We sell puzzles to speed-solving players and their clubs, and we want our own three-layer twisting puzzle cube.
We expect to sell 200,000 a year, mostly online and to players who already own a slower cube.

1. The cube has six colours, one to a face when solved. Every face turns without end in both directions.
2. It measures 56 mm across each pair of faces, within 0.3 mm, as it lies in the hand. That is the size our players train on.
3. It weighs no more than 63 g.
4. A turn starts with no more than 1 N at 25 mm from the axis.
5. If a turn starts while the layer across it is slightly out of line, the cube pulls that layer straight and does not jam.
6. Each face finds its square position by itself near every quarter turn. Keen players can also change how firmly the whole cube holds its shape, without breaking anything.
7. Players adjust the feel at home, face by face. They need at least five steps of tightness and more than one amount of looseness. All six faces must be easy to set alike.
8. A pull of 50 N on a corner block does not bring it out.
9. The cube is a toy for children over 3, under EN 71-1. Nothing that is dangerous to swallow may come loose.
10. It is used indoors, in damp hands, and players oil it with silicone.
11. Factory cost is at most 5 dollars, unpacked.
12. The maker is a toy moulder with hand assembly. Its presses run one plastic at a time, and assemblers cannot gauge each cube.

---

**Forces and limits from the brief**

1. **Turning.** 1 N at 25 mm is 25 N·mm. Friction and whatever squares the layers must share it.
2. **Pull on a corner.** 50 N along the diagonal gives each of the three edges beside it 50/√6 = 20.4 N along the edge's own diagonal. Each of the three nearest axles takes at most 50/√3 = 29 N.
3. **Mass.** A solid ABS cube would weigh 5.6³ × 1.05 = 184 g, so the blocks are shells with walls of about 1 mm.

**How 26 blocks hold together and still turn**

4. **Only the centres are fastened.** Centres hold edges, and edges hold corners.
   - Holding the blocks by magnets alone would need no feet. But a 4 mm disc at 1.2 T pulls at most B²A/2µ₀ = 7 N, so three give a corner about 21 N against the 50 N asked.
5. **The track is a sphere.** Feet of 19.4 mm radius run under centre skirts and edge shoulders of 19.6 mm radius. The surfaces share one middle, so the 0.2 mm play is the same at every angle.
6. **Reach of the feet.** Feet begin 5.1 mm from the mid-planes, and the blocks above them end at 9.2 mm. The overlap is 4.1 mm before the rounded edges. If a block rides out by the full 1.2 mm lift of a centre, 2.9 mm remains.
7. **Edge foot.** It is 1.7 mm thick and 9.4 mm wide. With 20.4 N along the edge's diagonal, each of its two centres takes 20.4/√2 = 14.4 N, and bending is 14.4 × 4.3 / (9.4 × 1.7²/6) = 14 MPa, where ABS yields at about 40 MPa. The foot's root is not rounded, so the pull trial must cover it too.

**Giving way instead of jamming**

8. **Sprung centres.** Each centre slides on its axle against a spring. The edges' sides toward the centres are arched to 18 mm radius, and the corners' inner edges are cut back by a cone. A misaligned layer therefore wedges the blocks apart, the centres lift, and the springs close them again.
9. **Spring.** It has 0.6 mm stainless wire, 6.6 mm outside diameter and 3.5 active coils. The rate is 70,000 × 0.6⁴/(8 × 6³ × 3.5) = 1.5 N/mm. Plain spring steel is stiffer and would need four coils, but it may rust in damp hands. From a free length of 10.5 mm it rests at 9.0 to 7.6 mm, so it gives about 2.3 to 4.4 N before a centre lifts.

**Settings that can be counted**

10. **Clicks, not screw turns.** An adjusting screw would be cheaper, but on an M2 thread 0.2 mm is half a turn judged by eye, and it changes tightness and looseness together. Here the axle is screwed down to a fixed shoulder, so assemblers need no gauge.
    - A tension dial clicks through six settings, 0.2 mm apart, under the travel nut.
    - The nut has two notches for the axle's ears, 60° apart. They allow 0.8 or 1.2 mm of lift.
    - The looser notch also relaxes the spring by 0.4 mm, or 0.6 N. Two clicks of the dial win that back, unless it is already near its tightest.

**Finding square**

11. **Magnets, not ball detents.** A detent of 22 N·mm at the 4.7 mm stem radius needs 4.7 N sideways. It would rub all the way round, costing about 0.2 × 4.7 × 4.7 = 4 N·mm of the 25. Magnets fade as they part and touch nothing.
12. **Layer magnets.** Discs of 4 × 1 mm face each other between edges and corners, 2.4 mm apart through two walls and the play. Each face turn parts four pairs.
13. **Holding the whole shape.** Each corner carries a rod with a 3 × 2 mm magnet, facing one in the core across 1.8 mm. A twist of 60° frees the rod, so a player can leave all eight out for a weaker hold.
14. **A loose rod must be safe.** Its magnet is sunk 0.6 mm. At the test distance the field is about 2.1 kG, so the flux index is 2.1² × 7.1 = 31 kG²mm², under the limit of 50. Flush with the end it would be about 3.6² × 7.1 = 92.

**Colour and cost**

15. **Stickers, not coloured tiles.** A corner shows three colours and the presses run one plastic at a time, so coloured plastic would mean 54 more mouldings a cube. The cost aim decides for 0.1 mm PVC film. It also decides for one magnet size in 56 of the 64 places, and for one shape of each block type.
16. **Caps and bodies are separate.** The blocks must open anyway to take magnets. Edge caps, corner caps and corner feet are welded, which closes the layer magnets in for good but rules out repair. Edge caps that only snapped on could come off and let out discs over the flux limit.

**Making 200,000 a year**

Hard moulds pay at this volume.

- **Hub, PA6:** moulded with six stepped core pins, four on slides, then tapped M2.
- **Carrier halves, ABS:** one shape used twice, with magnet seats open toward the pull.
- **Centre bodies, ABS:** drafted along the axle; two slides form the latch windows.
- **Edge bodies, clear red ABS:** two slides along the diagonal, with drafted ribs and weld ridges.
- **Corner bodies and feet, clear red ABS:** pulled along the diagonal. They are separate because a foot in one piece with its block would be an undercut.
- **Caps, ABS:** gates sit on a tongue, a hidden post or a corner, off the coloured faces.
- **Dial, ABS; nut, acetal; magnet rod, PA6:** notches and lugs open along the pull.
- **Axles, bolt steel:** cold headed, thread rolled, hardened, and nickel plated against damp hands.
- **Springs:** coiled from stainless wire, with closed ends.
- **Stickers:** die cut with rounded corners.
- **Bought:** N35 disc magnets, 56 of 4 × 1 mm and 8 of 3 × 2 mm.

**Order of assembly**

1. Glue magnets into edge and corner bodies, checking polarity. Weld on the edge caps.
2. Weld cap and foot to each corner, twist in the rod and glue in its magnet.
3. Weld the carrier halves round the hub and glue in eight magnets.
4. On the bottom centre lay four edges and four corners, then the core.
5. Fasten that centre with spring, dial, nut and axle. Lock the thread with adhesive.
6. Add the middle edges and fasten the side centres.
7. Hook in the top corners, then the top edges, and fasten the top centre.
8. Set all faces to the same clicks, oil the tracks, snap on the centre caps and apply the stickers.

**Check against the brief**

1. Six colours, endless turning: met. The tracks have no stop, and all six faces use the same pieces.
2. 56 mm within 0.3 mm: met in the hand at nominal size. Whether the moulding tolerances of both sides together stay within the 0.3 mm has to be worked out. The springs draw edges and corners in by about 0.2 mm a side and centres by 0.5 mm, so a cube of 56.0 mm with the play open would shrink to 55.0 mm over the centres. The blocks are higher by as much: 56.4 − 2 × 0.2 = 56.0 mm over edges and corners, and 57.0 − 2 × 0.5 = 56.0 mm over centres. The model is drawn with the play open.
3. 63 g: missed. The cube is estimated at 73 g, to be weighed. Thinner block walls must save the 10 g and whatever the plastic over the core and rod magnets adds; how thin has to be worked out against the 50 N pull.
4. 1 N to start a turn: missed by a little, on the estimate. The magnets are estimated at 22 N·mm, which is 0.9 N, and friction comes on top. To be measured. Thinner discs must leave friction a share of the 25 N·mm; how thin depends on that measurement with the thinned walls, which bring the layer magnets closer, and faces will square less firmly.
5. Pulling a layer straight: to be tested.
6. Finding square: to be tested. Changeable firmness: there are two steps, but whether the rods' lugs and the feet's hooks survive repeated twisting is not shown and needs a trial. Only one strength of rod is designed, but the rods twist out once a centre is released and the corner taken out. Without all eight, 32 − 8 = 24 pairs of magnets hold the cube, less firmly.
7. Adjustment: met, with six steps of tightness and two of looseness, set by count.
8. 50 N on a corner: to be tested. The foot weld carries 50/(14.8 × 1) = 3.4 MPa; the cap's weld, the skirts, the dome of the foot and the roots of the edge feet need the trial.
9. EN 71-1: missed. A loose disc of either size would exceed the flux limit. Welded caps shut the layer magnets in, but the core and rod magnets are only glued and are the weak spots. They must be shut in behind plastic, which widens their gap and weakens the hold; from which side they are loaded, and which discs then hold the corners, has to be worked out. The welds and the rest of the standard are to be tested. The thinner walls, the thinner discs and the plastic over these magnets are not in the model below, and all of them hold up its release.
10. Damp hands and silicone: to be tested. The axles are plated and the springs are stainless, since bare steel may rust.
11. 5 dollars: not costed. The mouldings, 64 magnets, 29 welds and hand assembly must be priced before release. Stickers, shared shapes and standard magnets serve it.
12. Maker's limits: met, if the maker has an ultrasonic welder. Each moulding is one plastic, and nothing is gauged in assembly.

design.py (build123d, millimetres) builds the pieces and their assembly, and ends with product, the parts list, where each made piece names the folder of its shop programs. Its other words: bodies: what moves as one, the first standing still; joins: how the copies of a body hold; joints: a tree, each at 0 in the pose drawn; after: joints that move first; lifted: off the floor for this move; followers: pushed along until they touch; springs: their two ends; order: each copy with the way it comes from, and how far; show: about six seconds of the product at work; pushed: stays until it is moved on; yearly: how many are made in a year; spec: the ratings, loads, sizes and flows of such a product.

FILE: design.py
"""Magnetic 3x3 speed cube. Mouldings and axles are built about the middle of the cube; stickers, magnets and springs stand on z = 0."""
from math import radians, sin, sqrt, tan

from build123d import *


SIZE = 56
TWIST = {"bottom": -95, "middle": -47, "top": 0}
FILM = 0.1  # sticker
CAP = 1.3  # purple band at the side of a block
ROUND = 1  # edges of the caps
MID = 9.2  # half the width of the middle layer
PLAY = 0.2  # between pieces that slide
SETTLE = 0.5  # in use the springs close the play and draw each centre in so far; it is drawn open
ARCH, SHOULDER = 18, 4  # radii of an edge's side toward the centre
CENTRE_R = 6.5  # corners of a centre
STICKER, STICKER_AT, STICKER_R, STICKER_SHOULDER, DISC = 15.2, 18.5, 1.3, 2.5, 16.4
WALL, DRAFT, RAMP = 1, 0.7, 50  # RAMP: flanks of the recess inside a cap
FACE = SIZE / 2 + PLAY - FILM  # edges and corners; higher by what the springs draw them in
CENTRE_FACE = SIZE / 2 + SETTLE - FILM
RIM = FACE - CAP  # where the caps sit on the bodies
OUT = MID + PLAY  # where an outer layer begins

# Tracks: the feet run inside a sphere, under the centres' skirts and the edges' shoulders
FOOT, FOOT_T, WING_T, FOOT_R, LEAD_IN, SKIRT_R = 19.4, 1.2, 1.7, 2, 0.5, 0.4
STEM = 4.7  # radius of a centre's stem, and half the width of an edge's foot
SKIRT, TOE = FOOT + PLAY, STEM + 2 * PLAY

# Standard N35 disc magnets 4 x 1, and 3 x 2 in the rods; edges and core show north to the corners' south
MAGNET_D, MAGNET_T, ROD_MAGNET_D, ROD_MAGNET_T, MAGNET_AT = 4, 1, 3, 2, 23
SEAT_D = MAGNET_D + PLAY  # with room for glue

# Edge: magnet ribs and the cap's locating tongues, measured along the diagonal
FLANK, RIB_H, RIB_SPAN = 1.1, 1.1, 5.2
TONGUE_W, TONGUE_SPAN, TONGUE_END = 1.4, 8.2, 30
PEAK, MAGNET_OUT = RIM * sqrt(2), MAGNET_AT * sqrt(2)
GATE_LAND = (RIM - OUT) / sqrt(2) - 0.35

# Corner and its magnet rod, measured along the diagonal
FLARE_AT, FLARE = 17.8, 59  # cone that relieves the inner edges for corner cutting
CRADLE_D, CRADLE_FOOT = 5.7, 8.5
STALK_D, STALK_FLAT, STALK_END, STALK_ROOT, PILOT_D, PILOT_L = 4.8, 2.1, 16.8, 21, 2, 2
POST_D, POST_AT, POST_END = 1.6, 9.3, 26  # the cap's gate post
ROD_AF, ROD_END, ROD_SINK, ROD_TURN = 5, 13, 0.6, 60  # the sunk magnet keeps a loose rod's flux index under 50
LUG_W, LUG_T, PIP_AT, PIP_H, HOOK_W, HOOK_T = 1.4, 0.7, 5.5, 0.4, 2.6, 1.1
LUG_AT, HOOK_L = STALK_END - PLAY - LUG_T, LUG_W + 2 * PLAY
HOOK_AT = LUG_AT - PLAY / 2
STALK_SINK = 0.6  # the stalk ends inside the foot, which leaves room for its gate's vestige and the weld's flash
STALK_TIP = STALK_END + STALK_SINK

# Ultrasonic welds: ridges and shear step are drawn as moulded, into the piece that they melt against
RIDGE_H, RIDGE_ANGLE, RIDGE_AT, RIDGE_SLOPE, RIDGE_ARC = 0.3, 70, 0.7, 40, 30
RIDGE_SPAN = 9  # reach of an edge's ridges to each side of its diagonal
SHEAR, SHEAR_L = 0.2, 1

# Core
BALL, CORE_MAGNET_AT = 12, 10.8
ARM_D, ARM_ROOT, KNOT_D, SHOULDER_AT = 5, 5.6, 7.2, 9
THREAD, PITCH, THREAD_L, TAP_L, TAP_D = 2, 0.4, 4.5, 5.2, 1.6  # M2

# Centre, axle, travel nut, tension dial and spring, measured along the axle
STEM_END, WELL_D, GUIDE_D, GUIDE_END = 12.8, 7.3, 4.8, 20.6
COLLAR_H, NAIL_W, NAIL_H = 1.2, 4.8, 0.6
LATCH_R, LATCH_W, LATCH_END, LATCH_BARB, LATCH_H = 9, 2.4, 20, 0.6, 2
AXLE_D, EAR_AT, EAR_L, EAR_W, EAR_T = 2.5, 25.2, 5.6, 1.2, 0.9
LIFTS, NUT_TURN, NUT_AF, NUT_T, NUT_TOP = (0.8, 1.2), 60, 10, 2.5, 25.7  # lifts of a settled centre
STEPS, STEP, SETTING, STAIR_TOP, STAIR_R = 6, 0.2, 2, 24.7, 3.8
DIAL_D, DIAL_T, FLUTE_D, TOOTH_H, TOOTH_AT, TOOTH_L = 13, 1.1, 2, 1.7, 4.1, 1.2
WIRE, SPRING_D, COILS, FREE = 0.6, 6.6, 3.5, 10.5  # 2.3 to 4.4 N on a settled centre, over all settings of dial and nut
DIAL_AT = STAIR_TOP - SETTING * STEP - TOOTH_H - DIAL_T
SPRING_AT = STEM_END + WALL

UP = (Align.CENTER, Align.CENTER, Align.MIN)
DOWN = (Align.CENTER, Align.CENTER, Align.MAX)
EDGE_AXIS = Plane((0, 0, 0), (-1, 1, 0), (1, 1, 0))  # an edge lies along z, between +x and +y
MITRE = Plane((0, 0, 0), (1, 1, 0), (1, -1, 0))  # stands upright between +x and +y
DIAGONAL = Plane((0, 0, 0), (-1, -1, 2), (1, 1, 1))  # a corner lies between +x, +y and +z
THIRDS = [Location((0, 0, 0), (1, 1, 1), 120 * k) for k in range(3)]
QUARTERS = [Rot(0, 0, 90 * k) for k in range(4)]
HALVES = [Rot(0, 0, 0), Rot(180, 0, 0)]
ARMS = HALVES + [q * Rot(0, 90, 0) for q in QUARTERS]
EDGE_SIDES = [Rot(0, 0, 0), Location((0, 0, 0), (1, 1, 0), 180)]
CORE_SEATS = [q * DIAGONAL.offset(CORE_MAGNET_AT).location for q in QUARTERS]


def flank(along):
    """Height of the drafted inside of an edge's flank, at a place along the diagonal."""
    return MID - FLANK - (PEAK - along) * tan(radians(DRAFT))


TONGUE_Z = flank(TONGUE_END) - 0.05


def arched(near, far, width, arch, shoulder):
    """Outline of an edge on a face: square outside, arched toward the centre."""
    with BuildSketch() as outline:
        with Locations(((near + far) / 2, 0)):
            Rectangle(far - near, width)
        with Locations((near + arch, 0)):
            Circle(arch, mode=Mode.INTERSECT)
        fillet(outline.vertices().sort_by(Axis.X)[:2], shoulder)
    return outline.sketch


def edge_outline(far, inset=0):
    return arched(OUT + inset, far, 2 * (MID - inset), ARCH - inset, SHOULDER - inset)


def edge_block(far, inset=0):
    with BuildPart() as block:
        with BuildSketch(Plane.YZ):
            add(edge_outline(far, inset))
        extrude(amount=far)
        between = Plane((0, 0, 0), z_dir=(-1, 1, 0))
        split(bisect_by=between, keep=Keep.BOTTOM)
        mirror(about=between)
    return block.part


def shoulders(inset=0):
    """Room for the corners' feet on both sides of an edge's foot."""
    with BuildPart() as room:
        with BuildSketch(Plane.XZ):
            Circle(SKIRT + inset)
            Rectangle(SIZE, 2 * (STEM - inset), mode=Mode.SUBTRACT)
            split(bisect_by=Plane.YZ)
        revolve(axis=Axis.Z)
    return room.part


def edge_room():
    """Inside of an edge body, less the ribs that guide and stop its two magnets."""
    with BuildPart() as room:
        add(edge_block(FACE, WALL))
        with BuildSketch(EDGE_AXIS.offset(PEAK + 2 * CAP)):
            Rectangle(SIZE, 2 * flank(PEAK + 2 * CAP))
        extrude(amount=-FACE, taper=DRAFT, mode=Mode.INTERSECT)
        Sphere(SKIRT, mode=Mode.SUBTRACT)
        add(shoulders(FLANK), mode=Mode.SUBTRACT)
        for top, across in ((MAGNET_OUT + SEAT_D / 4, 2), (MAGNET_OUT - SEAT_D / 2, 1)):
            with BuildSketch(EDGE_AXIS.offset(top)):
                with GridLocations(RIB_SPAN, 2 * (MID - FLANK), across, 2):
                    Rectangle(WALL, 2 * RIB_H)
            extrude(amount=FOOT - WING_T - top, taper=-DRAFT, mode=Mode.SUBTRACT)
    return room.part


def sole(low, height):
    """Block from which a foot is hollowed, with a lead-in round the face that runs on the track."""
    with BuildPart() as block:
        with Locations((TOE, TOE, low)):
            Box(SIZE, SIZE, height, align=Align.MIN)
        fillet(block.edges(), FOOT_R)
        Sphere(FOOT, mode=Mode.INTERSECT)
        fillet(block.faces().filter_by(GeomType.SPHERE).sort_by(SortBy.AREA)[-1].edges(), LEAD_IN)
    return block.part


def make_edge_body():
    with BuildPart() as director:  # on both flanks; the inner ends lie along the mould's pull
        with BuildSketch(Plane((RIM - WALL, 0, 0), (0, 0, 1), (-1, 0, 0))):
            with Locations((MID - RIDGE_AT, RIM)):
                add(ridge())
        extrude(amount=RIM - OUT)
        split(bisect_by=MITRE.offset(-RIDGE_SPAN))
        mirror(about=Plane.XY)
    with BuildPart() as body:
        add(sole(-STEM, 2 * STEM))
        add(edge_block(RIM))
        Sphere(FOOT - WING_T, mode=Mode.SUBTRACT)
        add(shoulders(), mode=Mode.SUBTRACT)
        add(edge_room(), mode=Mode.SUBTRACT)
        with Locations(EDGE_AXIS):  # lands that sink the gate below the sliding face
            Box(2 * GATE_LAND, SIZE, 2 * SIZE, mode=Mode.INTERSECT)
        with Locations(EDGE_SIDES):
            add(director.part)
    return body.part


def make_edge_cap():
    with BuildPart() as hollow:
        Box(2 * RIM, 2 * RIM, SIZE)
        for side in EDGE_SIDES:
            with BuildSketch(Plane(side * Plane.YZ.offset(RIM).location)):
                add(edge_outline(RIM - PLAY, CAP))
            extrude(amount=CAP - WALL, taper=RAMP)
        with BuildSketch(EDGE_AXIS.offset(TONGUE_END)):  # four tongues
            with GridLocations(TONGUE_SPAN, 2 * TONGUE_Z - WALL, 2, 2):
                Rectangle(TONGUE_W, WALL)
        extrude(amount=PEAK - TONGUE_END, taper=-DRAFT, mode=Mode.SUBTRACT)
    with BuildPart() as cap:
        add(edge_block(FACE))
        fillet([e for e in cap.edges() if max(e.center().X, e.center().Y) > FACE - 0.01], ROUND)
        add(hollow.part, mode=Mode.SUBTRACT)
    return cap.part


def corner_block(far, inset=0):
    with BuildPart() as block:
        with Locations([(OUT + inset,) * 3]):
            Box(SIZE, SIZE, SIZE, align=Align.MIN)
        fillet(block.edges(), ROUND - inset / 2)
        Box(2 * far, 2 * far, 2 * far, mode=Mode.INTERSECT)
        with Locations(DIAGONAL.offset(FLARE_AT + inset / sin(radians(FLARE)))):
            Cone(0, SIZE * tan(radians(FLARE)), SIZE, align=UP, mode=Mode.INTERSECT)
    return block.part


def corner_room():
    """Inside of a corner body, less three magnet cradles."""
    with BuildPart() as cradle:
        with Locations((MAGNET_AT, MAGNET_AT, OUT + WALL)):
            Cone(CRADLE_FOOT / 2, CRADLE_D / 2, MAGNET_T, align=UP)
            Cylinder(SEAT_D / 2, MAGNET_T, align=UP, mode=Mode.SUBTRACT)
        split(bisect_by=EDGE_AXIS.offset(MAGNET_OUT), keep=Keep.BOTTOM)
    with BuildPart() as room:
        add(corner_block(FACE, WALL))
        split(bisect_by=DIAGONAL.offset(STALK_ROOT))
        with Locations(THIRDS):
            add(cradle.part, mode=Mode.SUBTRACT)
    return room.part


def stalk_section():
    """Round, with three flats that key the foot."""
    with BuildSketch() as section:
        Circle(STALK_D / 2)
        RegularPolygon(STALK_FLAT, 3, major_radius=False, mode=Mode.INTERSECT)
    return section.sketch


def ridge(slope=(180 - RIDGE_ANGLE) / 2):
    """Section of an energy director, by the slope of its first flank."""
    with BuildSketch() as section:
        Polygon((0, RIDGE_H), *[(-RIDGE_H / tan(radians(angle)), 0) for angle in (slope, slope + RIDGE_ANGLE)], align=None)
    return section.sketch


def make_corner_body():
    with BuildPart() as director:  # leans with the mould's pull, and stands back from the sliding face
        with BuildSketch(Plane.XZ.offset(-RIM)):
            with Locations((OUT + RIDGE_AT, RIM)):
                add(ridge(RIDGE_SLOPE))
        extrude(amount=RIM - OUT)
        split(bisect_by=MITRE, keep=Keep.BOTTOM)
        mirror(about=MITRE)
    with BuildPart() as body:
        add(corner_block(RIM))
        with BuildSketch(DIAGONAL.offset(STALK_TIP)):
            add(stalk_section())
        extrude(amount=SKIRT + PLAY - STALK_TIP)
        add(corner_room(), mode=Mode.SUBTRACT)
        with Locations(THIRDS):
            add(director.part)
        with Locations(DIAGONAL):  # bore for the rod's pilot
            Cylinder(PILOT_D / 2, 2 * SIZE, mode=Mode.SUBTRACT)
    return body.part


def make_corner_cap():
    with BuildPart() as hollow:
        Box(2 * RIM, 2 * RIM, 2 * RIM)
        with BuildSketch(*[Plane(third * Pos((OUT + FACE) / 2, (OUT + FACE) / 2, RIM)) for third in THIRDS]):
            side = FACE - OUT - 2 * (CAP + PLAY)
            RectangleRounded(side, side, ROUND)
        extrude(amount=CAP - WALL, taper=RAMP)
        with BuildSketch(DIAGONAL.offset(POST_END)):  # post that takes the gate off the faces
            with Locations((POST_AT, 0)):
                Circle(POST_D / 2)
        extrude(amount=FACE, taper=-DRAFT, mode=Mode.SUBTRACT)
    with BuildPart() as cap:
        with Locations((OUT, OUT, OUT)):
            Box(FACE - OUT, FACE - OUT, FACE - OUT, align=Align.MIN)
        fillet(cap.edges(), ROUND)
        add(hollow.part, mode=Mode.SUBTRACT)
    return cap.part


def pips():
    """Cones under the rod's lugs, which click into the foot's hooks."""
    with BuildPart() as cones:
        with Locations((0, 0, LUG_AT)), PolarLocations(PIP_AT, 3):
            Cone(LUG_W / 2 - PIP_H, LUG_W / 2, PIP_H, align=DOWN)
    return cones.part


def foot_windows():
    """Rooms for the ends of the rod's lugs, open through the dome."""
    with BuildPart() as windows:
        with BuildSketch(Plane.XY.offset(HOOK_AT)):
            with PolarLocations(PIP_AT, 3):
                Rectangle(HOOK_L, HOOK_W)
        extrude(amount=FOOT - HOOK_AT)
        add(pips())
    return windows.part


def foot_socket():
    """Mouth of the foot's hole, which guides the stalk down to the shear step."""
    with BuildPart() as socket:
        with BuildSketch(Plane.XY.offset(STALK_TIP + SHEAR_L)):
            add(stalk_section())
        extrude(amount=FOOT)
    return socket.part


def make_corner_foot():  # along the diagonal
    with BuildPart() as hollow:
        Sphere(FOOT - FOOT_T, rotation=(0, 90, 0))
        with Locations((0, 0, STALK_END)):  # boss
            Cylinder(STALK_D / 2 + FOOT_T, FOOT, align=UP, mode=Mode.SUBTRACT)
        with Locations((0, 0, HOOK_AT - HOOK_T)), PolarLocations(PIP_AT + HOOK_T / 2, 3):  # hooks
            Box(HOOK_L + HOOK_T, HOOK_W, FOOT, align=UP, mode=Mode.SUBTRACT)
    with BuildPart() as foot:
        add(DIAGONAL.to_local_coords(sole(TOE, SIZE)))
        add(hollow.part, mode=Mode.SUBTRACT)
        add(foot_windows(), mode=Mode.SUBTRACT)
        add(foot_socket(), mode=Mode.SUBTRACT)
        with BuildSketch():  # shear step
            add(stalk_section())
            offset(amount=-SHEAR)
        extrude(amount=SIZE, mode=Mode.SUBTRACT)
    return foot.part


def make_magnet_rod():  # along the diagonal, turned by a 5 mm hexagon socket
    with BuildPart() as rod:
        with BuildSketch(Plane.XY.offset(STALK_END)):
            RegularPolygon(ROD_AF / 2, 6, major_radius=False, rotation=30)
        extrude(amount=ROD_END - STALK_END, taper=DRAFT)
        with BuildSketch(Plane.XY.offset(LUG_AT)):  # springy lugs
            with PolarLocations(PIP_AT / 2, 3):
                SlotCenterToCenter(PIP_AT, LUG_W)
        extrude(amount=LUG_T)
        add(pips())
        with Locations((0, 0, STALK_END)):
            Cylinder((PILOT_D - PLAY) / 2, PILOT_L, align=UP)
        with Locations((0, 0, ROD_END)):
            Cylinder((ROD_MAGNET_D + PLAY) / 2, ROD_SINK + ROD_MAGNET_T, align=UP, mode=Mode.SUBTRACT)
    return rod.part


def latch_windows():
    """Windows in two corners of a centre's cup."""
    with BuildPart() as windows:
        with Locations((0, 0, LATCH_END + LATCH_H - PLAY / 2)), PolarLocations(LATCH_R + MID / 2, 2, 45):
            Box(MID, LATCH_W + 2 * PLAY, LATCH_H + PLAY, align=DOWN)
        add(centre_room(), mode=Mode.SUBTRACT)
    return windows.part


def centre_room():
    """Inside of a centre: cup, spring well round the guide tube, and nail grooves."""
    with BuildPart() as room:
        with BuildSketch(Plane.XY.offset(RIM)):
            RectangleRounded(2 * (MID - WALL), 2 * (MID - WALL), CENTRE_R - WALL)
        extrude(amount=STEM_END - RIM, taper=DRAFT)
        Sphere(SKIRT + WALL, mode=Mode.SUBTRACT)
        with BuildSketch(Plane.XY.offset(GUIDE_END)):
            Circle(WELL_D / 2)
        extrude(amount=SPRING_AT - GUIDE_END, taper=DRAFT)
        with BuildSketch(Plane.XY.offset(GUIDE_END)):
            Circle(GUIDE_D / 2)
        extrude(amount=SPRING_AT - GUIDE_END, taper=-DRAFT, mode=Mode.SUBTRACT)
        with Locations(Pos(0, 0, RIM) * Rot(0, 0, 45)):
            Box(3 * MID, NAIL_W, NAIL_H, align=DOWN)
    return room.part


def make_centre_body():
    with BuildPart() as body:
        with BuildSketch(Plane.XY.offset(RIM)):
            RectangleRounded(2 * MID, 2 * MID, CENTRE_R)
        extrude(amount=STEM_END - RIM, taper=DRAFT)
        Sphere(SKIRT, mode=Mode.SUBTRACT)
        fillet(body.faces().filter_by(GeomType.SPHERE)[0].outer_wire().edges(), SKIRT_R)
        with BuildSketch(Plane.XY.offset(SKIRT)):
            Circle(STEM)
        extrude(amount=STEM_END - SKIRT, taper=DRAFT)
        add(centre_room(), mode=Mode.SUBTRACT)
        add(latch_windows(), mode=Mode.SUBTRACT)
        with BuildSketch(Plane.XY.offset(GUIDE_END)):
            Circle((AXLE_D + PLAY) / 2)
        extrude(amount=STEM_END - GUIDE_END, taper=-DRAFT, mode=Mode.SUBTRACT)
    return body.part


def make_centre_cap():
    with BuildPart() as latch:  # its barb is ramped both ways, so that a nail lifts the cap
        with BuildSketch(Plane.XY.offset(LATCH_END)):
            with Locations(Rot(0, 0, 45) * Pos(LATCH_R - WALL / 2, 0)):
                Rectangle(WALL, LATCH_W)
        extrude(amount=CENTRE_FACE - WALL - LATCH_END, taper=-DRAFT)
        with BuildSketch(MITRE):
            with Locations((LATCH_R, LATCH_END)):
                crest = LATCH_H - LATCH_BARB
                Polygon((0, 0), (LATCH_BARB, crest - PLAY), (LATCH_BARB, crest), (0, LATCH_H), (-PLAY, crest), align=None)
        extrude(amount=LATCH_W / 2, both=True)
    with BuildPart() as cap:
        with BuildSketch(Plane.XY.offset(RIM)):
            RectangleRounded(2 * MID, 2 * MID, CENTRE_R)
        extrude(amount=CENTRE_FACE - RIM)
        fillet(cap.edges().group_by(Axis.Z)[-1], ROUND)
        for inset, height, mode in ((WALL + PLAY / 2, COLLAR_H, Mode.ADD), (2 * WALL + PLAY, COLLAR_H + CENTRE_FACE - RIM - WALL, Mode.SUBTRACT)):
            with BuildSketch(Plane.XY.offset(RIM - COLLAR_H)):  # locating collar, open at the latches
                RectangleRounded(2 * (MID - inset), 2 * (MID - inset), CENTRE_R - inset)
            extrude(amount=height, mode=mode)
        with Locations(Pos(0, 0, RIM) * Rot(0, 0, 45)):
            Box(3 * MID, NAIL_W, COLLAR_H, align=DOWN, mode=Mode.SUBTRACT)
        with Locations(QUARTERS[::2]):
            add(latch.part)
    return cap.part


def make_hub():  # six arms, bored for the axles' shanks and tapped M2 below
    with BuildPart() as hub:
        with Locations(ARMS):
            Cone(ARM_ROOT / 2, ARM_D / 2, BALL, align=UP)
        Sphere(KNOT_D / 2)
        with Locations(ARMS):
            Cylinder(TAP_D / 2, BALL, align=UP, mode=Mode.SUBTRACT)
            with Locations((0, 0, SHOULDER_AT)):
                Cylinder((AXLE_D + PLAY / 2) / 2, BALL, align=UP, mode=Mode.SUBTRACT)
                Cylinder(THREAD / 2, TAP_L, align=DOWN, mode=Mode.SUBTRACT)
    return hub.part


def carrier_room():
    with BuildPart() as room:
        Sphere(BALL - WALL)
        with Locations(CORE_SEATS), Locations((0, 0, -WALL)):
            Cylinder(BALL, BALL, align=UP, mode=Mode.SUBTRACT)
    return room.part


def make_carrier_half():
    with BuildPart() as half:
        Sphere(BALL)
        add(carrier_room(), mode=Mode.SUBTRACT)
        split(bisect_by=Plane.XY)
        with BuildSketch(*[Plane(q * Rot(0, 0, 45) * Plane.XZ.location) for q in QUARTERS]):  # energy directors on half of each rim; the twin's fill the rest
            with Locations(Pos(BALL - WALL / 2, 0) * Rot(0, 0, 180)):
                add(ridge())
        revolve(axis=Axis.Z, revolution_arc=RIDGE_ARC)
        with Locations(ARMS):  # a hole and four notches key it to the arms
            Cylinder((ARM_D + PLAY) / 2, SIZE, align=UP, mode=Mode.SUBTRACT)
        with BuildSketch(*CORE_SEATS):  # magnet seats, open toward the pole
            SlotCenterPoint((SEAT_D, 0), (0, 0), SEAT_D)
        extrude(amount=2 * MAGNET_T, mode=Mode.SUBTRACT)
    return half.part


def ears(play=0):
    """Corners of the axle's head, which tapers to two ears."""
    long, tip, wide = (EAR_L + play) / 2, (EAR_W + play) / 2, (AXLE_D + PLAY + play) / 2
    return [tuple(Vector(corner).rotate(Axis.Z, 45))[:2] for corner in [(long, -tip), (long, tip), (0, wide), (-long, tip), (-long, -tip), (0, -wide)]]


def make_axle():  # screwed into the hub up to its shoulder
    with BuildPart() as axle:
        with Locations((0, 0, SHOULDER_AT - THREAD_L)):
            Cylinder(THREAD / 2, THREAD_L - PITCH, align=UP)
            Cylinder((THREAD - 0.65 * PITCH) / 2, THREAD_L, align=UP)
        with Locations((0, 0, SHOULDER_AT)):
            Cylinder(AXLE_D / 2, EAR_AT - SHOULDER_AT, align=UP)
        with BuildSketch(Plane.XY.offset(EAR_AT)):
            Polygon(*ears(), align=None)
        extrude(amount=EAR_T)
    return axle.part

def make_travel_nut():  # pushed in and twisted to set the lift
    with BuildPart() as nut:
        with BuildSketch(Plane.XY.offset(NUT_TOP)):
            RegularPolygon(NUT_AF / 2, 6, major_radius=False)
        extrude(amount=-NUT_T)
        with Locations((0, 0, GUIDE_END - SETTLE + LIFTS[0])):  # sleeve that stops the lift
            Cylinder(GUIDE_D / 2, NUT_TOP - NUT_T - GUIDE_END, align=UP)
        Cylinder((AXLE_D + PLAY) / 2, SIZE, mode=Mode.SUBTRACT)
        for k, floor in enumerate((0, EAR_AT, EAR_AT + LIFTS[0] - LIFTS[1]), -1):  # release slot and two notches
            with BuildSketch(Plane.XY.offset(floor)):
                Polygon(*ears(PLAY), align=None, rotation=k * NUT_TURN)
            extrude(amount=SIZE, mode=Mode.SUBTRACT)
        for k in range(2 * STEPS):  # two stairs of V notches for the dial's teeth
            with BuildSketch(Plane(Rot(0, 0, (k - SETTING) * 180 / STEPS) * Plane.YZ.offset(STAIR_R).location)):
                with Locations((0, STAIR_TOP - k % STEPS * STEP)):
                    Polygon((0, 0), (-TOOTH_H, -TOOTH_H), (TOOTH_H, -TOOTH_H), align=None)
            extrude(amount=NUT_AF / 2, mode=Mode.SUBTRACT)
    return nut.part

def make_tension_dial():  # under the centre cap, clicks round to set the spring
    with BuildPart() as dial:
        with BuildSketch(Plane.XY.offset(DIAL_AT)):
            Circle(DIAL_D / 2)
            Circle((GUIDE_D + PLAY) / 2, mode=Mode.SUBTRACT)
            with PolarLocations(DIAL_D / 2, STEPS, 180 / STEPS):  # flutes for the tool
                Circle(FLUTE_D / 2, mode=Mode.SUBTRACT)
        extrude(amount=DIAL_T)
        with BuildSketch(Plane.YZ.offset(TOOTH_AT)):
            with Locations((0, DIAL_AT + DIAL_T)):
                Trapezoid(2 * TOOTH_H, TOOTH_H - PLAY, 45, align=(Align.CENTER, Align.MIN))
        mirror(extrude(amount=TOOTH_L), Plane.YZ)
    return dial.part


def make_spring():
    with BuildPart() as spring:
        with BuildSketch():
            Circle(SPRING_D / 2)
            Circle(SPRING_D / 2 - WIRE, mode=Mode.SUBTRACT)
        extrude(amount=DIAL_AT - SPRING_AT)
    return spring.part


def make_magnet(diameter=MAGNET_D, thickness=MAGNET_T):
    with BuildPart() as magnet:
        Cylinder(diameter / 2, thickness, align=UP)
        chamfer(magnet.edges().filter_by(GeomType.CIRCLE), 0.15)
    return magnet.part


def make_centre_sticker():
    with BuildPart() as sticker:
        Cylinder(DISC / 2, FILM, align=UP)
    return sticker.part


def make_edge_sticker():
    with BuildPart() as sticker:
        with BuildSketch() as outline:
            add(arched(-STICKER / 2, STICKER / 2, STICKER, ARCH, STICKER_SHOULDER))
            fillet(outline.vertices().group_by(Axis.X)[-1], STICKER_R)
        extrude(amount=FILM)
    return sticker.part


def make_corner_sticker():
    with BuildPart() as sticker:
        with BuildSketch():
            RectangleRounded(STICKER, STICKER, STICKER_R)
        extrude(amount=FILM)
    return sticker.part


# Colours of the solved faces
COLOURS = {(0, 0, 1): "cream", (0, -1, 0): "green", (1, 0, 0): "mauve", (0, 1, 0): "blue", (-1, 0, 0): "peach", (0, 0, -1): "white"}
TINTS = {"cream": "#f6dca8", "green": "#1f8a6c", "mauve": "#b08a9c", "blue": "#6f9cc8", "peach": "#e8a078", "white": "#eeeeea"}
HEART = [0, 0, SIZE / 2 + SETTLE]

places, bodies, joins, springs = {}, {"bottom": []}, [], []
groups, caps, stickers = [], [], []


def copy(piece, body, place, joined=None, how=None):
    """Lists one more copy of a piece, with its body and its join."""
    places.setdefault(piece, []).append(place)
    name = f"{piece}-{len(places[piece])}"
    bodies.setdefault(body, []).append(name)
    if joined:
        joins.append([name, joined, how])
    return name


def way(place, direction=(0, 0, 1)):
    return [round(v, 4) for v in (place * Pos(*direction)).position - place.position]


def posed(layer, turn):
    return Pos(*HEART) * Rot(0, 0, TWIST[layer]) * turn


def on_axle(turn, height):
    return list((posed("middle", turn) * Pos(0, 0, height)).position)


def body_of(layer, turn, outward):
    """A block of the mauve face turns with its layer and with that face."""
    return layer + " side" if way(turn, outward)[0] > 0.1 else layer


def put(name, direction, travel=30, **more):
    return {"put": [name], "from": direction, "travel": travel, **more}


def group(first, steps):
    groups.append({"group": first, "steps": [{"put": [first]}, *steps]})
    return "@" + first


def sticker(kind, body, at, turn, seat, cap):
    colour = COLOURS[tuple(round(v) for v in way(turn * seat))]
    stickers.append(put(copy(f"{kind} sticker {colour}", body, at * seat, cap, "glue"), way(at * seat), 5))


def edge(layer, turn):
    at, body = posed(layer, turn), body_of(layer, turn, EDGE_AXIS.z_dir)
    shell, out = copy("Edge body", body, at), way(at, EDGE_AXIS.z_dir)
    seat = Pos(MAGNET_AT, MAGNET_AT, flank(MAGNET_OUT - MAGNET_D / 2) - MAGNET_T)
    magnets = [copy("Layer magnet", body, at * side * seat, shell, "glue") for side in EDGE_SIDES]
    cap = copy("Edge cap", body, at, shell, "weld")  # ultrasonic, on the ridges along the body's flanks
    for side in EDGE_SIDES:
        sticker("Edge", body, at, turn, side * Plane.YZ.location * Pos(STICKER_AT, 0, FACE), cap)
    block = group(shell, [put(name, out, 15) for name in magnets + [cap]])
    if layer == "top":  # swung in under the middle layer
        return put(block, [0, 0, 1], turn={"at": HEART, "axis": way(at), "angle": 20})
    return put(block, out if layer == "middle" else [0, 0, 1])


def corner(layer, turn):
    at, body = posed(layer, turn), body_of(layer, turn, DIAGONAL.z_dir)
    along = at * DIAGONAL.location
    shell, out, inward = copy("Corner body", body, at), way(along), way(along, (0, 0, -1))
    magnets = [copy("Layer magnet", body, at * third * Pos(MAGNET_AT, MAGNET_AT, OUT + WALL), shell, "glue") for third in THIRDS]
    cap = copy("Corner cap", body, at, shell, "weld")  # ultrasonic, on the ridge round the body's rim
    foot = copy("Corner foot", body, along, shell, "weld")  # ultrasonic, on the step in the foot's hole
    rod = copy("Magnet rod", body, along, foot, "snap")  # a bayonet with a detent, which the user can undo
    magnet = copy("Rod magnet", body, along * Pos(0, 0, ROD_END + ROD_SINK), rod, "glue")
    for third in THIRDS:
        sticker("Corner", body, at, turn, third * Pos(STICKER_AT, STICKER_AT, FACE), cap)
    block = group(shell, [*[put(name, out) for name in magnets + [cap]], put(foot, inward, 10),
                          put(rod, inward, 10, turn={"at": HEART, "axis": out, "angle": ROD_TURN}), put(magnet, inward, 5)])
    if layer == "top":  # hooked in under the middle layer
        return {"put": [block], "path": [way(at, (-1.7, -1.7, 4)), [0, 0, 30]]}
    return put(block, [0, 0, 1])


def centre(layer, turn):
    """Steps for a centre and for what fastens it to the core."""
    at, body, arm = posed(layer, turn), body_of(layer, turn, (0, 0, 1)), posed("middle", turn)
    cup = copy("Centre body", body, at)
    cap = copy("Centre cap", body, at, cup, "snap")
    caps.append(put(cap, way(at), 5))
    sticker("Centre", body, at, turn, Pos(0, 0, CENTRE_FACE), cap)
    spring = copy("Spring", "middle", arm * Pos(0, 0, SPRING_AT))
    springs.append({"copy": spring, "from": [body, on_axle(turn, SPRING_AT)], "to": ["middle", on_axle(turn, DIAL_AT)]})
    dial, nut = copy("Tension dial", "middle", arm), copy("Travel nut", "middle", arm)
    axle = copy("Axle", "middle", arm, "Hub-1", "glue")  # screwed in, with adhesive to lock it
    return [put(name, way(at)) for name in (cup, spring, dial, nut, axle)]


def core():
    hub = copy("Hub", "middle", posed("middle", HALVES[0]))
    halves, magnets, mate = [], [], None
    for at in [posed("middle", turn) for turn in HALVES]:
        mate = copy("Carrier half", "middle", at, mate, "weld")  # ultrasonic, on the ridges of both rims
        halves.append(put(mate, way(at), 15))
        magnets += [put(copy("Core magnet", "middle", at * seat, mate, "glue"), way(at * seat), 5) for seat in CORE_SEATS]
    return put(group(hub, halves + magnets), [0, 0, 1])


# Built solved, layer by layer, on the bottom centre
first, *fasten = centre("bottom", HALVES[1])
steps = [{"put": first["put"]}]
steps += [edge("bottom", q * Rot(-90, 0, 0)) for q in QUARTERS] + [corner("bottom", q * HALVES[1]) for q in QUARTERS] + [core()] + fasten
steps += [edge("middle", q) for q in QUARTERS] + [step for turn in ARMS[2:] for step in centre("middle", turn)]
steps += [corner("top", q) for q in QUARTERS] + [edge("top", q * Rot(90, 0, 0)) for q in QUARTERS] + centre("top", HALVES[0])

if __name__ == "__main__":
    def copies(piece, shape):
        return [place * shape for place in places[piece]]

    magnet, disc, arch, square = make_magnet(), make_centre_sticker(), make_edge_sticker(), make_corner_sticker()
    assembly = Compound(children=[
        *copies("Hub", make_hub()),  # Hub
        *copies("Carrier half", make_carrier_half()),  # Carrier half
        *copies("Axle", make_axle()),  # Axle
        *copies("Spring", make_spring()),  # Spring
        *copies("Tension dial", make_tension_dial()),  # Tension dial
        *copies("Travel nut", make_travel_nut()),  # Travel nut
        *copies("Centre body", make_centre_body()),  # Centre body
        *copies("Centre cap", make_centre_cap()),  # Centre cap
        *copies("Edge body", make_edge_body()),  # Edge body
        *copies("Edge cap", make_edge_cap()),  # Edge cap
        *copies("Corner body", make_corner_body()),  # Corner body
        *copies("Corner cap", make_corner_cap()),  # Corner cap
        *copies("Corner foot", make_corner_foot()),  # Corner foot
        *copies("Magnet rod", make_magnet_rod()),  # Magnet rod
        *copies("Rod magnet", make_magnet(ROD_MAGNET_D, ROD_MAGNET_T)),  # Rod magnet
        *copies("Core magnet", magnet),  # Core magnet
        *copies("Layer magnet", magnet),  # Layer magnet
        *copies("Centre sticker cream", disc),  # Centre sticker cream
        *copies("Centre sticker green", disc),  # Centre sticker green
        *copies("Centre sticker mauve", disc),  # Centre sticker mauve
        *copies("Centre sticker blue", disc),  # Centre sticker blue
        *copies("Centre sticker peach", disc),  # Centre sticker peach
        *copies("Centre sticker white", disc),  # Centre sticker white
        *copies("Edge sticker cream", arch),  # Edge sticker cream
        *copies("Edge sticker green", arch),  # Edge sticker green
        *copies("Edge sticker mauve", arch),  # Edge sticker mauve
        *copies("Edge sticker blue", arch),  # Edge sticker blue
        *copies("Edge sticker peach", arch),  # Edge sticker peach
        *copies("Edge sticker white", arch),  # Edge sticker white
        *copies("Corner sticker cream", square),  # Corner sticker cream
        *copies("Corner sticker green", square),  # Corner sticker green
        *copies("Corner sticker mauve", square),  # Corner sticker mauve
        *copies("Corner sticker blue", square),  # Corner sticker blue
        *copies("Corner sticker peach", square),  # Corner sticker peach
        *copies("Corner sticker white", square),  # Corner sticker white
    ])


def made(piece, material, finish, **more):
    return {piece: {"folder": piece.lower().replace(" ", "_"), "material": material, "finish": finish, **more}}


RED, PURPLE = "#d00010 clear plastic", "#32174d plastic"
SQUARE = {"middle turn": TWIST["bottom"] - TWIST["middle"], "top turn": TWIST["middle"] - TWIST["top"]}
PULLED = places["Corner body"][4] * DIAGONAL.offset(STALK_ROOT).location
product = {
    "name": "Magnetic 3x3 speed cube",
    "yearly": 200000,
    "pieces": {
        **made("Hub", "PA6", "black plastic", threads=[
            {"male": False, "d": THREAD, "pitch": PITCH, "from": way(arm, (0, 0, SHOULDER_AT)), "to": way(arm, (0, 0, SHOULDER_AT - TAP_L))} for arm in ARMS]),
        **made("Carrier half", "ABS", "dark red plastic"),
        **made("Axle", "bolt steel 23MnB4", "nickel", threads=[
            {"male": True, "d": THREAD, "pitch": PITCH, "from": [0, 0, SHOULDER_AT - THREAD_L], "to": [0, 0, SHOULDER_AT - PITCH]}]),
        **made("Spring", "stainless spring steel 1.4310", "steel"),
        **made("Tension dial", "ABS", "clear"),
        **made("Travel nut", "acetal (POM)", "light blue plastic"),
        **made("Centre body", "ABS", PURPLE),
        **made("Centre cap", "ABS", PURPLE),
        **made("Edge body", "ABS", RED),
        **made("Edge cap", "ABS", PURPLE),
        **made("Corner body", "ABS", RED),
        **made("Corner cap", "ABS", PURPLE),
        **made("Corner foot", "ABS", RED),
        **made("Magnet rod", "PA6", "black plastic"),
        "Rod magnet": {"bought": "MAGNET 3x2"},
        "Core magnet": {"bought": "MAGNET 4x1"},
        "Layer magnet": {"bought": "MAGNET 4x1"},
        **{f"{kind} sticker {colour}": {"folder": f"{kind.lower()}_sticker", "material": "PVC", "finish": f"{tint} plastic"}
           for kind in ("Centre", "Edge", "Corner") for colour, tint in TINTS.items()},
    },
    "bodies": bodies,
    "joins": joins,
    "springs": springs,
    # All six faces turn without end once the layers across them stand square, and blocks pass from face to face.
    "joints": [
        {"name": "middle turn", "type": "hinge", "on": "bottom", "moves": "middle", "at": on_axle(HALVES[1], GUIDE_END), "axis": [0, 0, 1]},
        {"name": "top turn", "type": "hinge", "on": "middle", "moves": "top", "at": on_axle(HALVES[0], GUIDE_END), "axis": [0, 0, 1]},
        {"name": "side turn", "type": "hinge", "on": "middle", "moves": "middle side", "at": on_axle(ARMS[2], GUIDE_END),
         "axis": way(posed("middle", ARMS[2])), "after": SQUARE, "lifted": True},
        {"name": "top row", "type": "hinge", "on": "middle side", "moves": "top side", "at": on_axle(HALVES[0], OUT), "axis": [0, 0, 1]},
        {"name": "bottom row", "type": "hinge", "on": "middle side", "moves": "bottom side", "at": on_axle(HALVES[1], OUT), "axis": [0, 0, 1]},
    ],
    "followers": [  # a row that two faces share is pushed round its track by the edges beside it
        {"joint": "top row", "between": ["Corner body-5", "Edge body-10", "Edge body-12"], "pushed": True},
        {"joint": "bottom row", "between": ["Corner body-1", "Edge body-4", "Edge body-2"], "pushed": True},
    ],
    "order": groups + steps + caps + stickers,  # nuts and dials are set, and the tracks oiled, before the centre caps go on
    "show": [
        {"move": SQUARE, "seconds": 1},
        {"move": {"side turn": 90}, "seconds": 1},
        {"move": {"side turn": 360}, "seconds": 1.5},
        {"move": {"top turn": SQUARE["top turn"] + 180}, "seconds": 1.5},
        {"move": {"middle turn": SQUARE["middle turn"] + 90}, "seconds": 1},
    ],
    # The size is as drawn, with the play open; the springs draw it in to SIZE
    "spec": {"size": [None, None, SIZE + 2 * SETTLE], "grams": 73, "loads": [  # a hand's pull on a corner, which loads its foot and three edges
        {"on": "Corner body-5", "newtons": 50, "way": way(PULLED), "at": list(PULLED.position)}]},
}
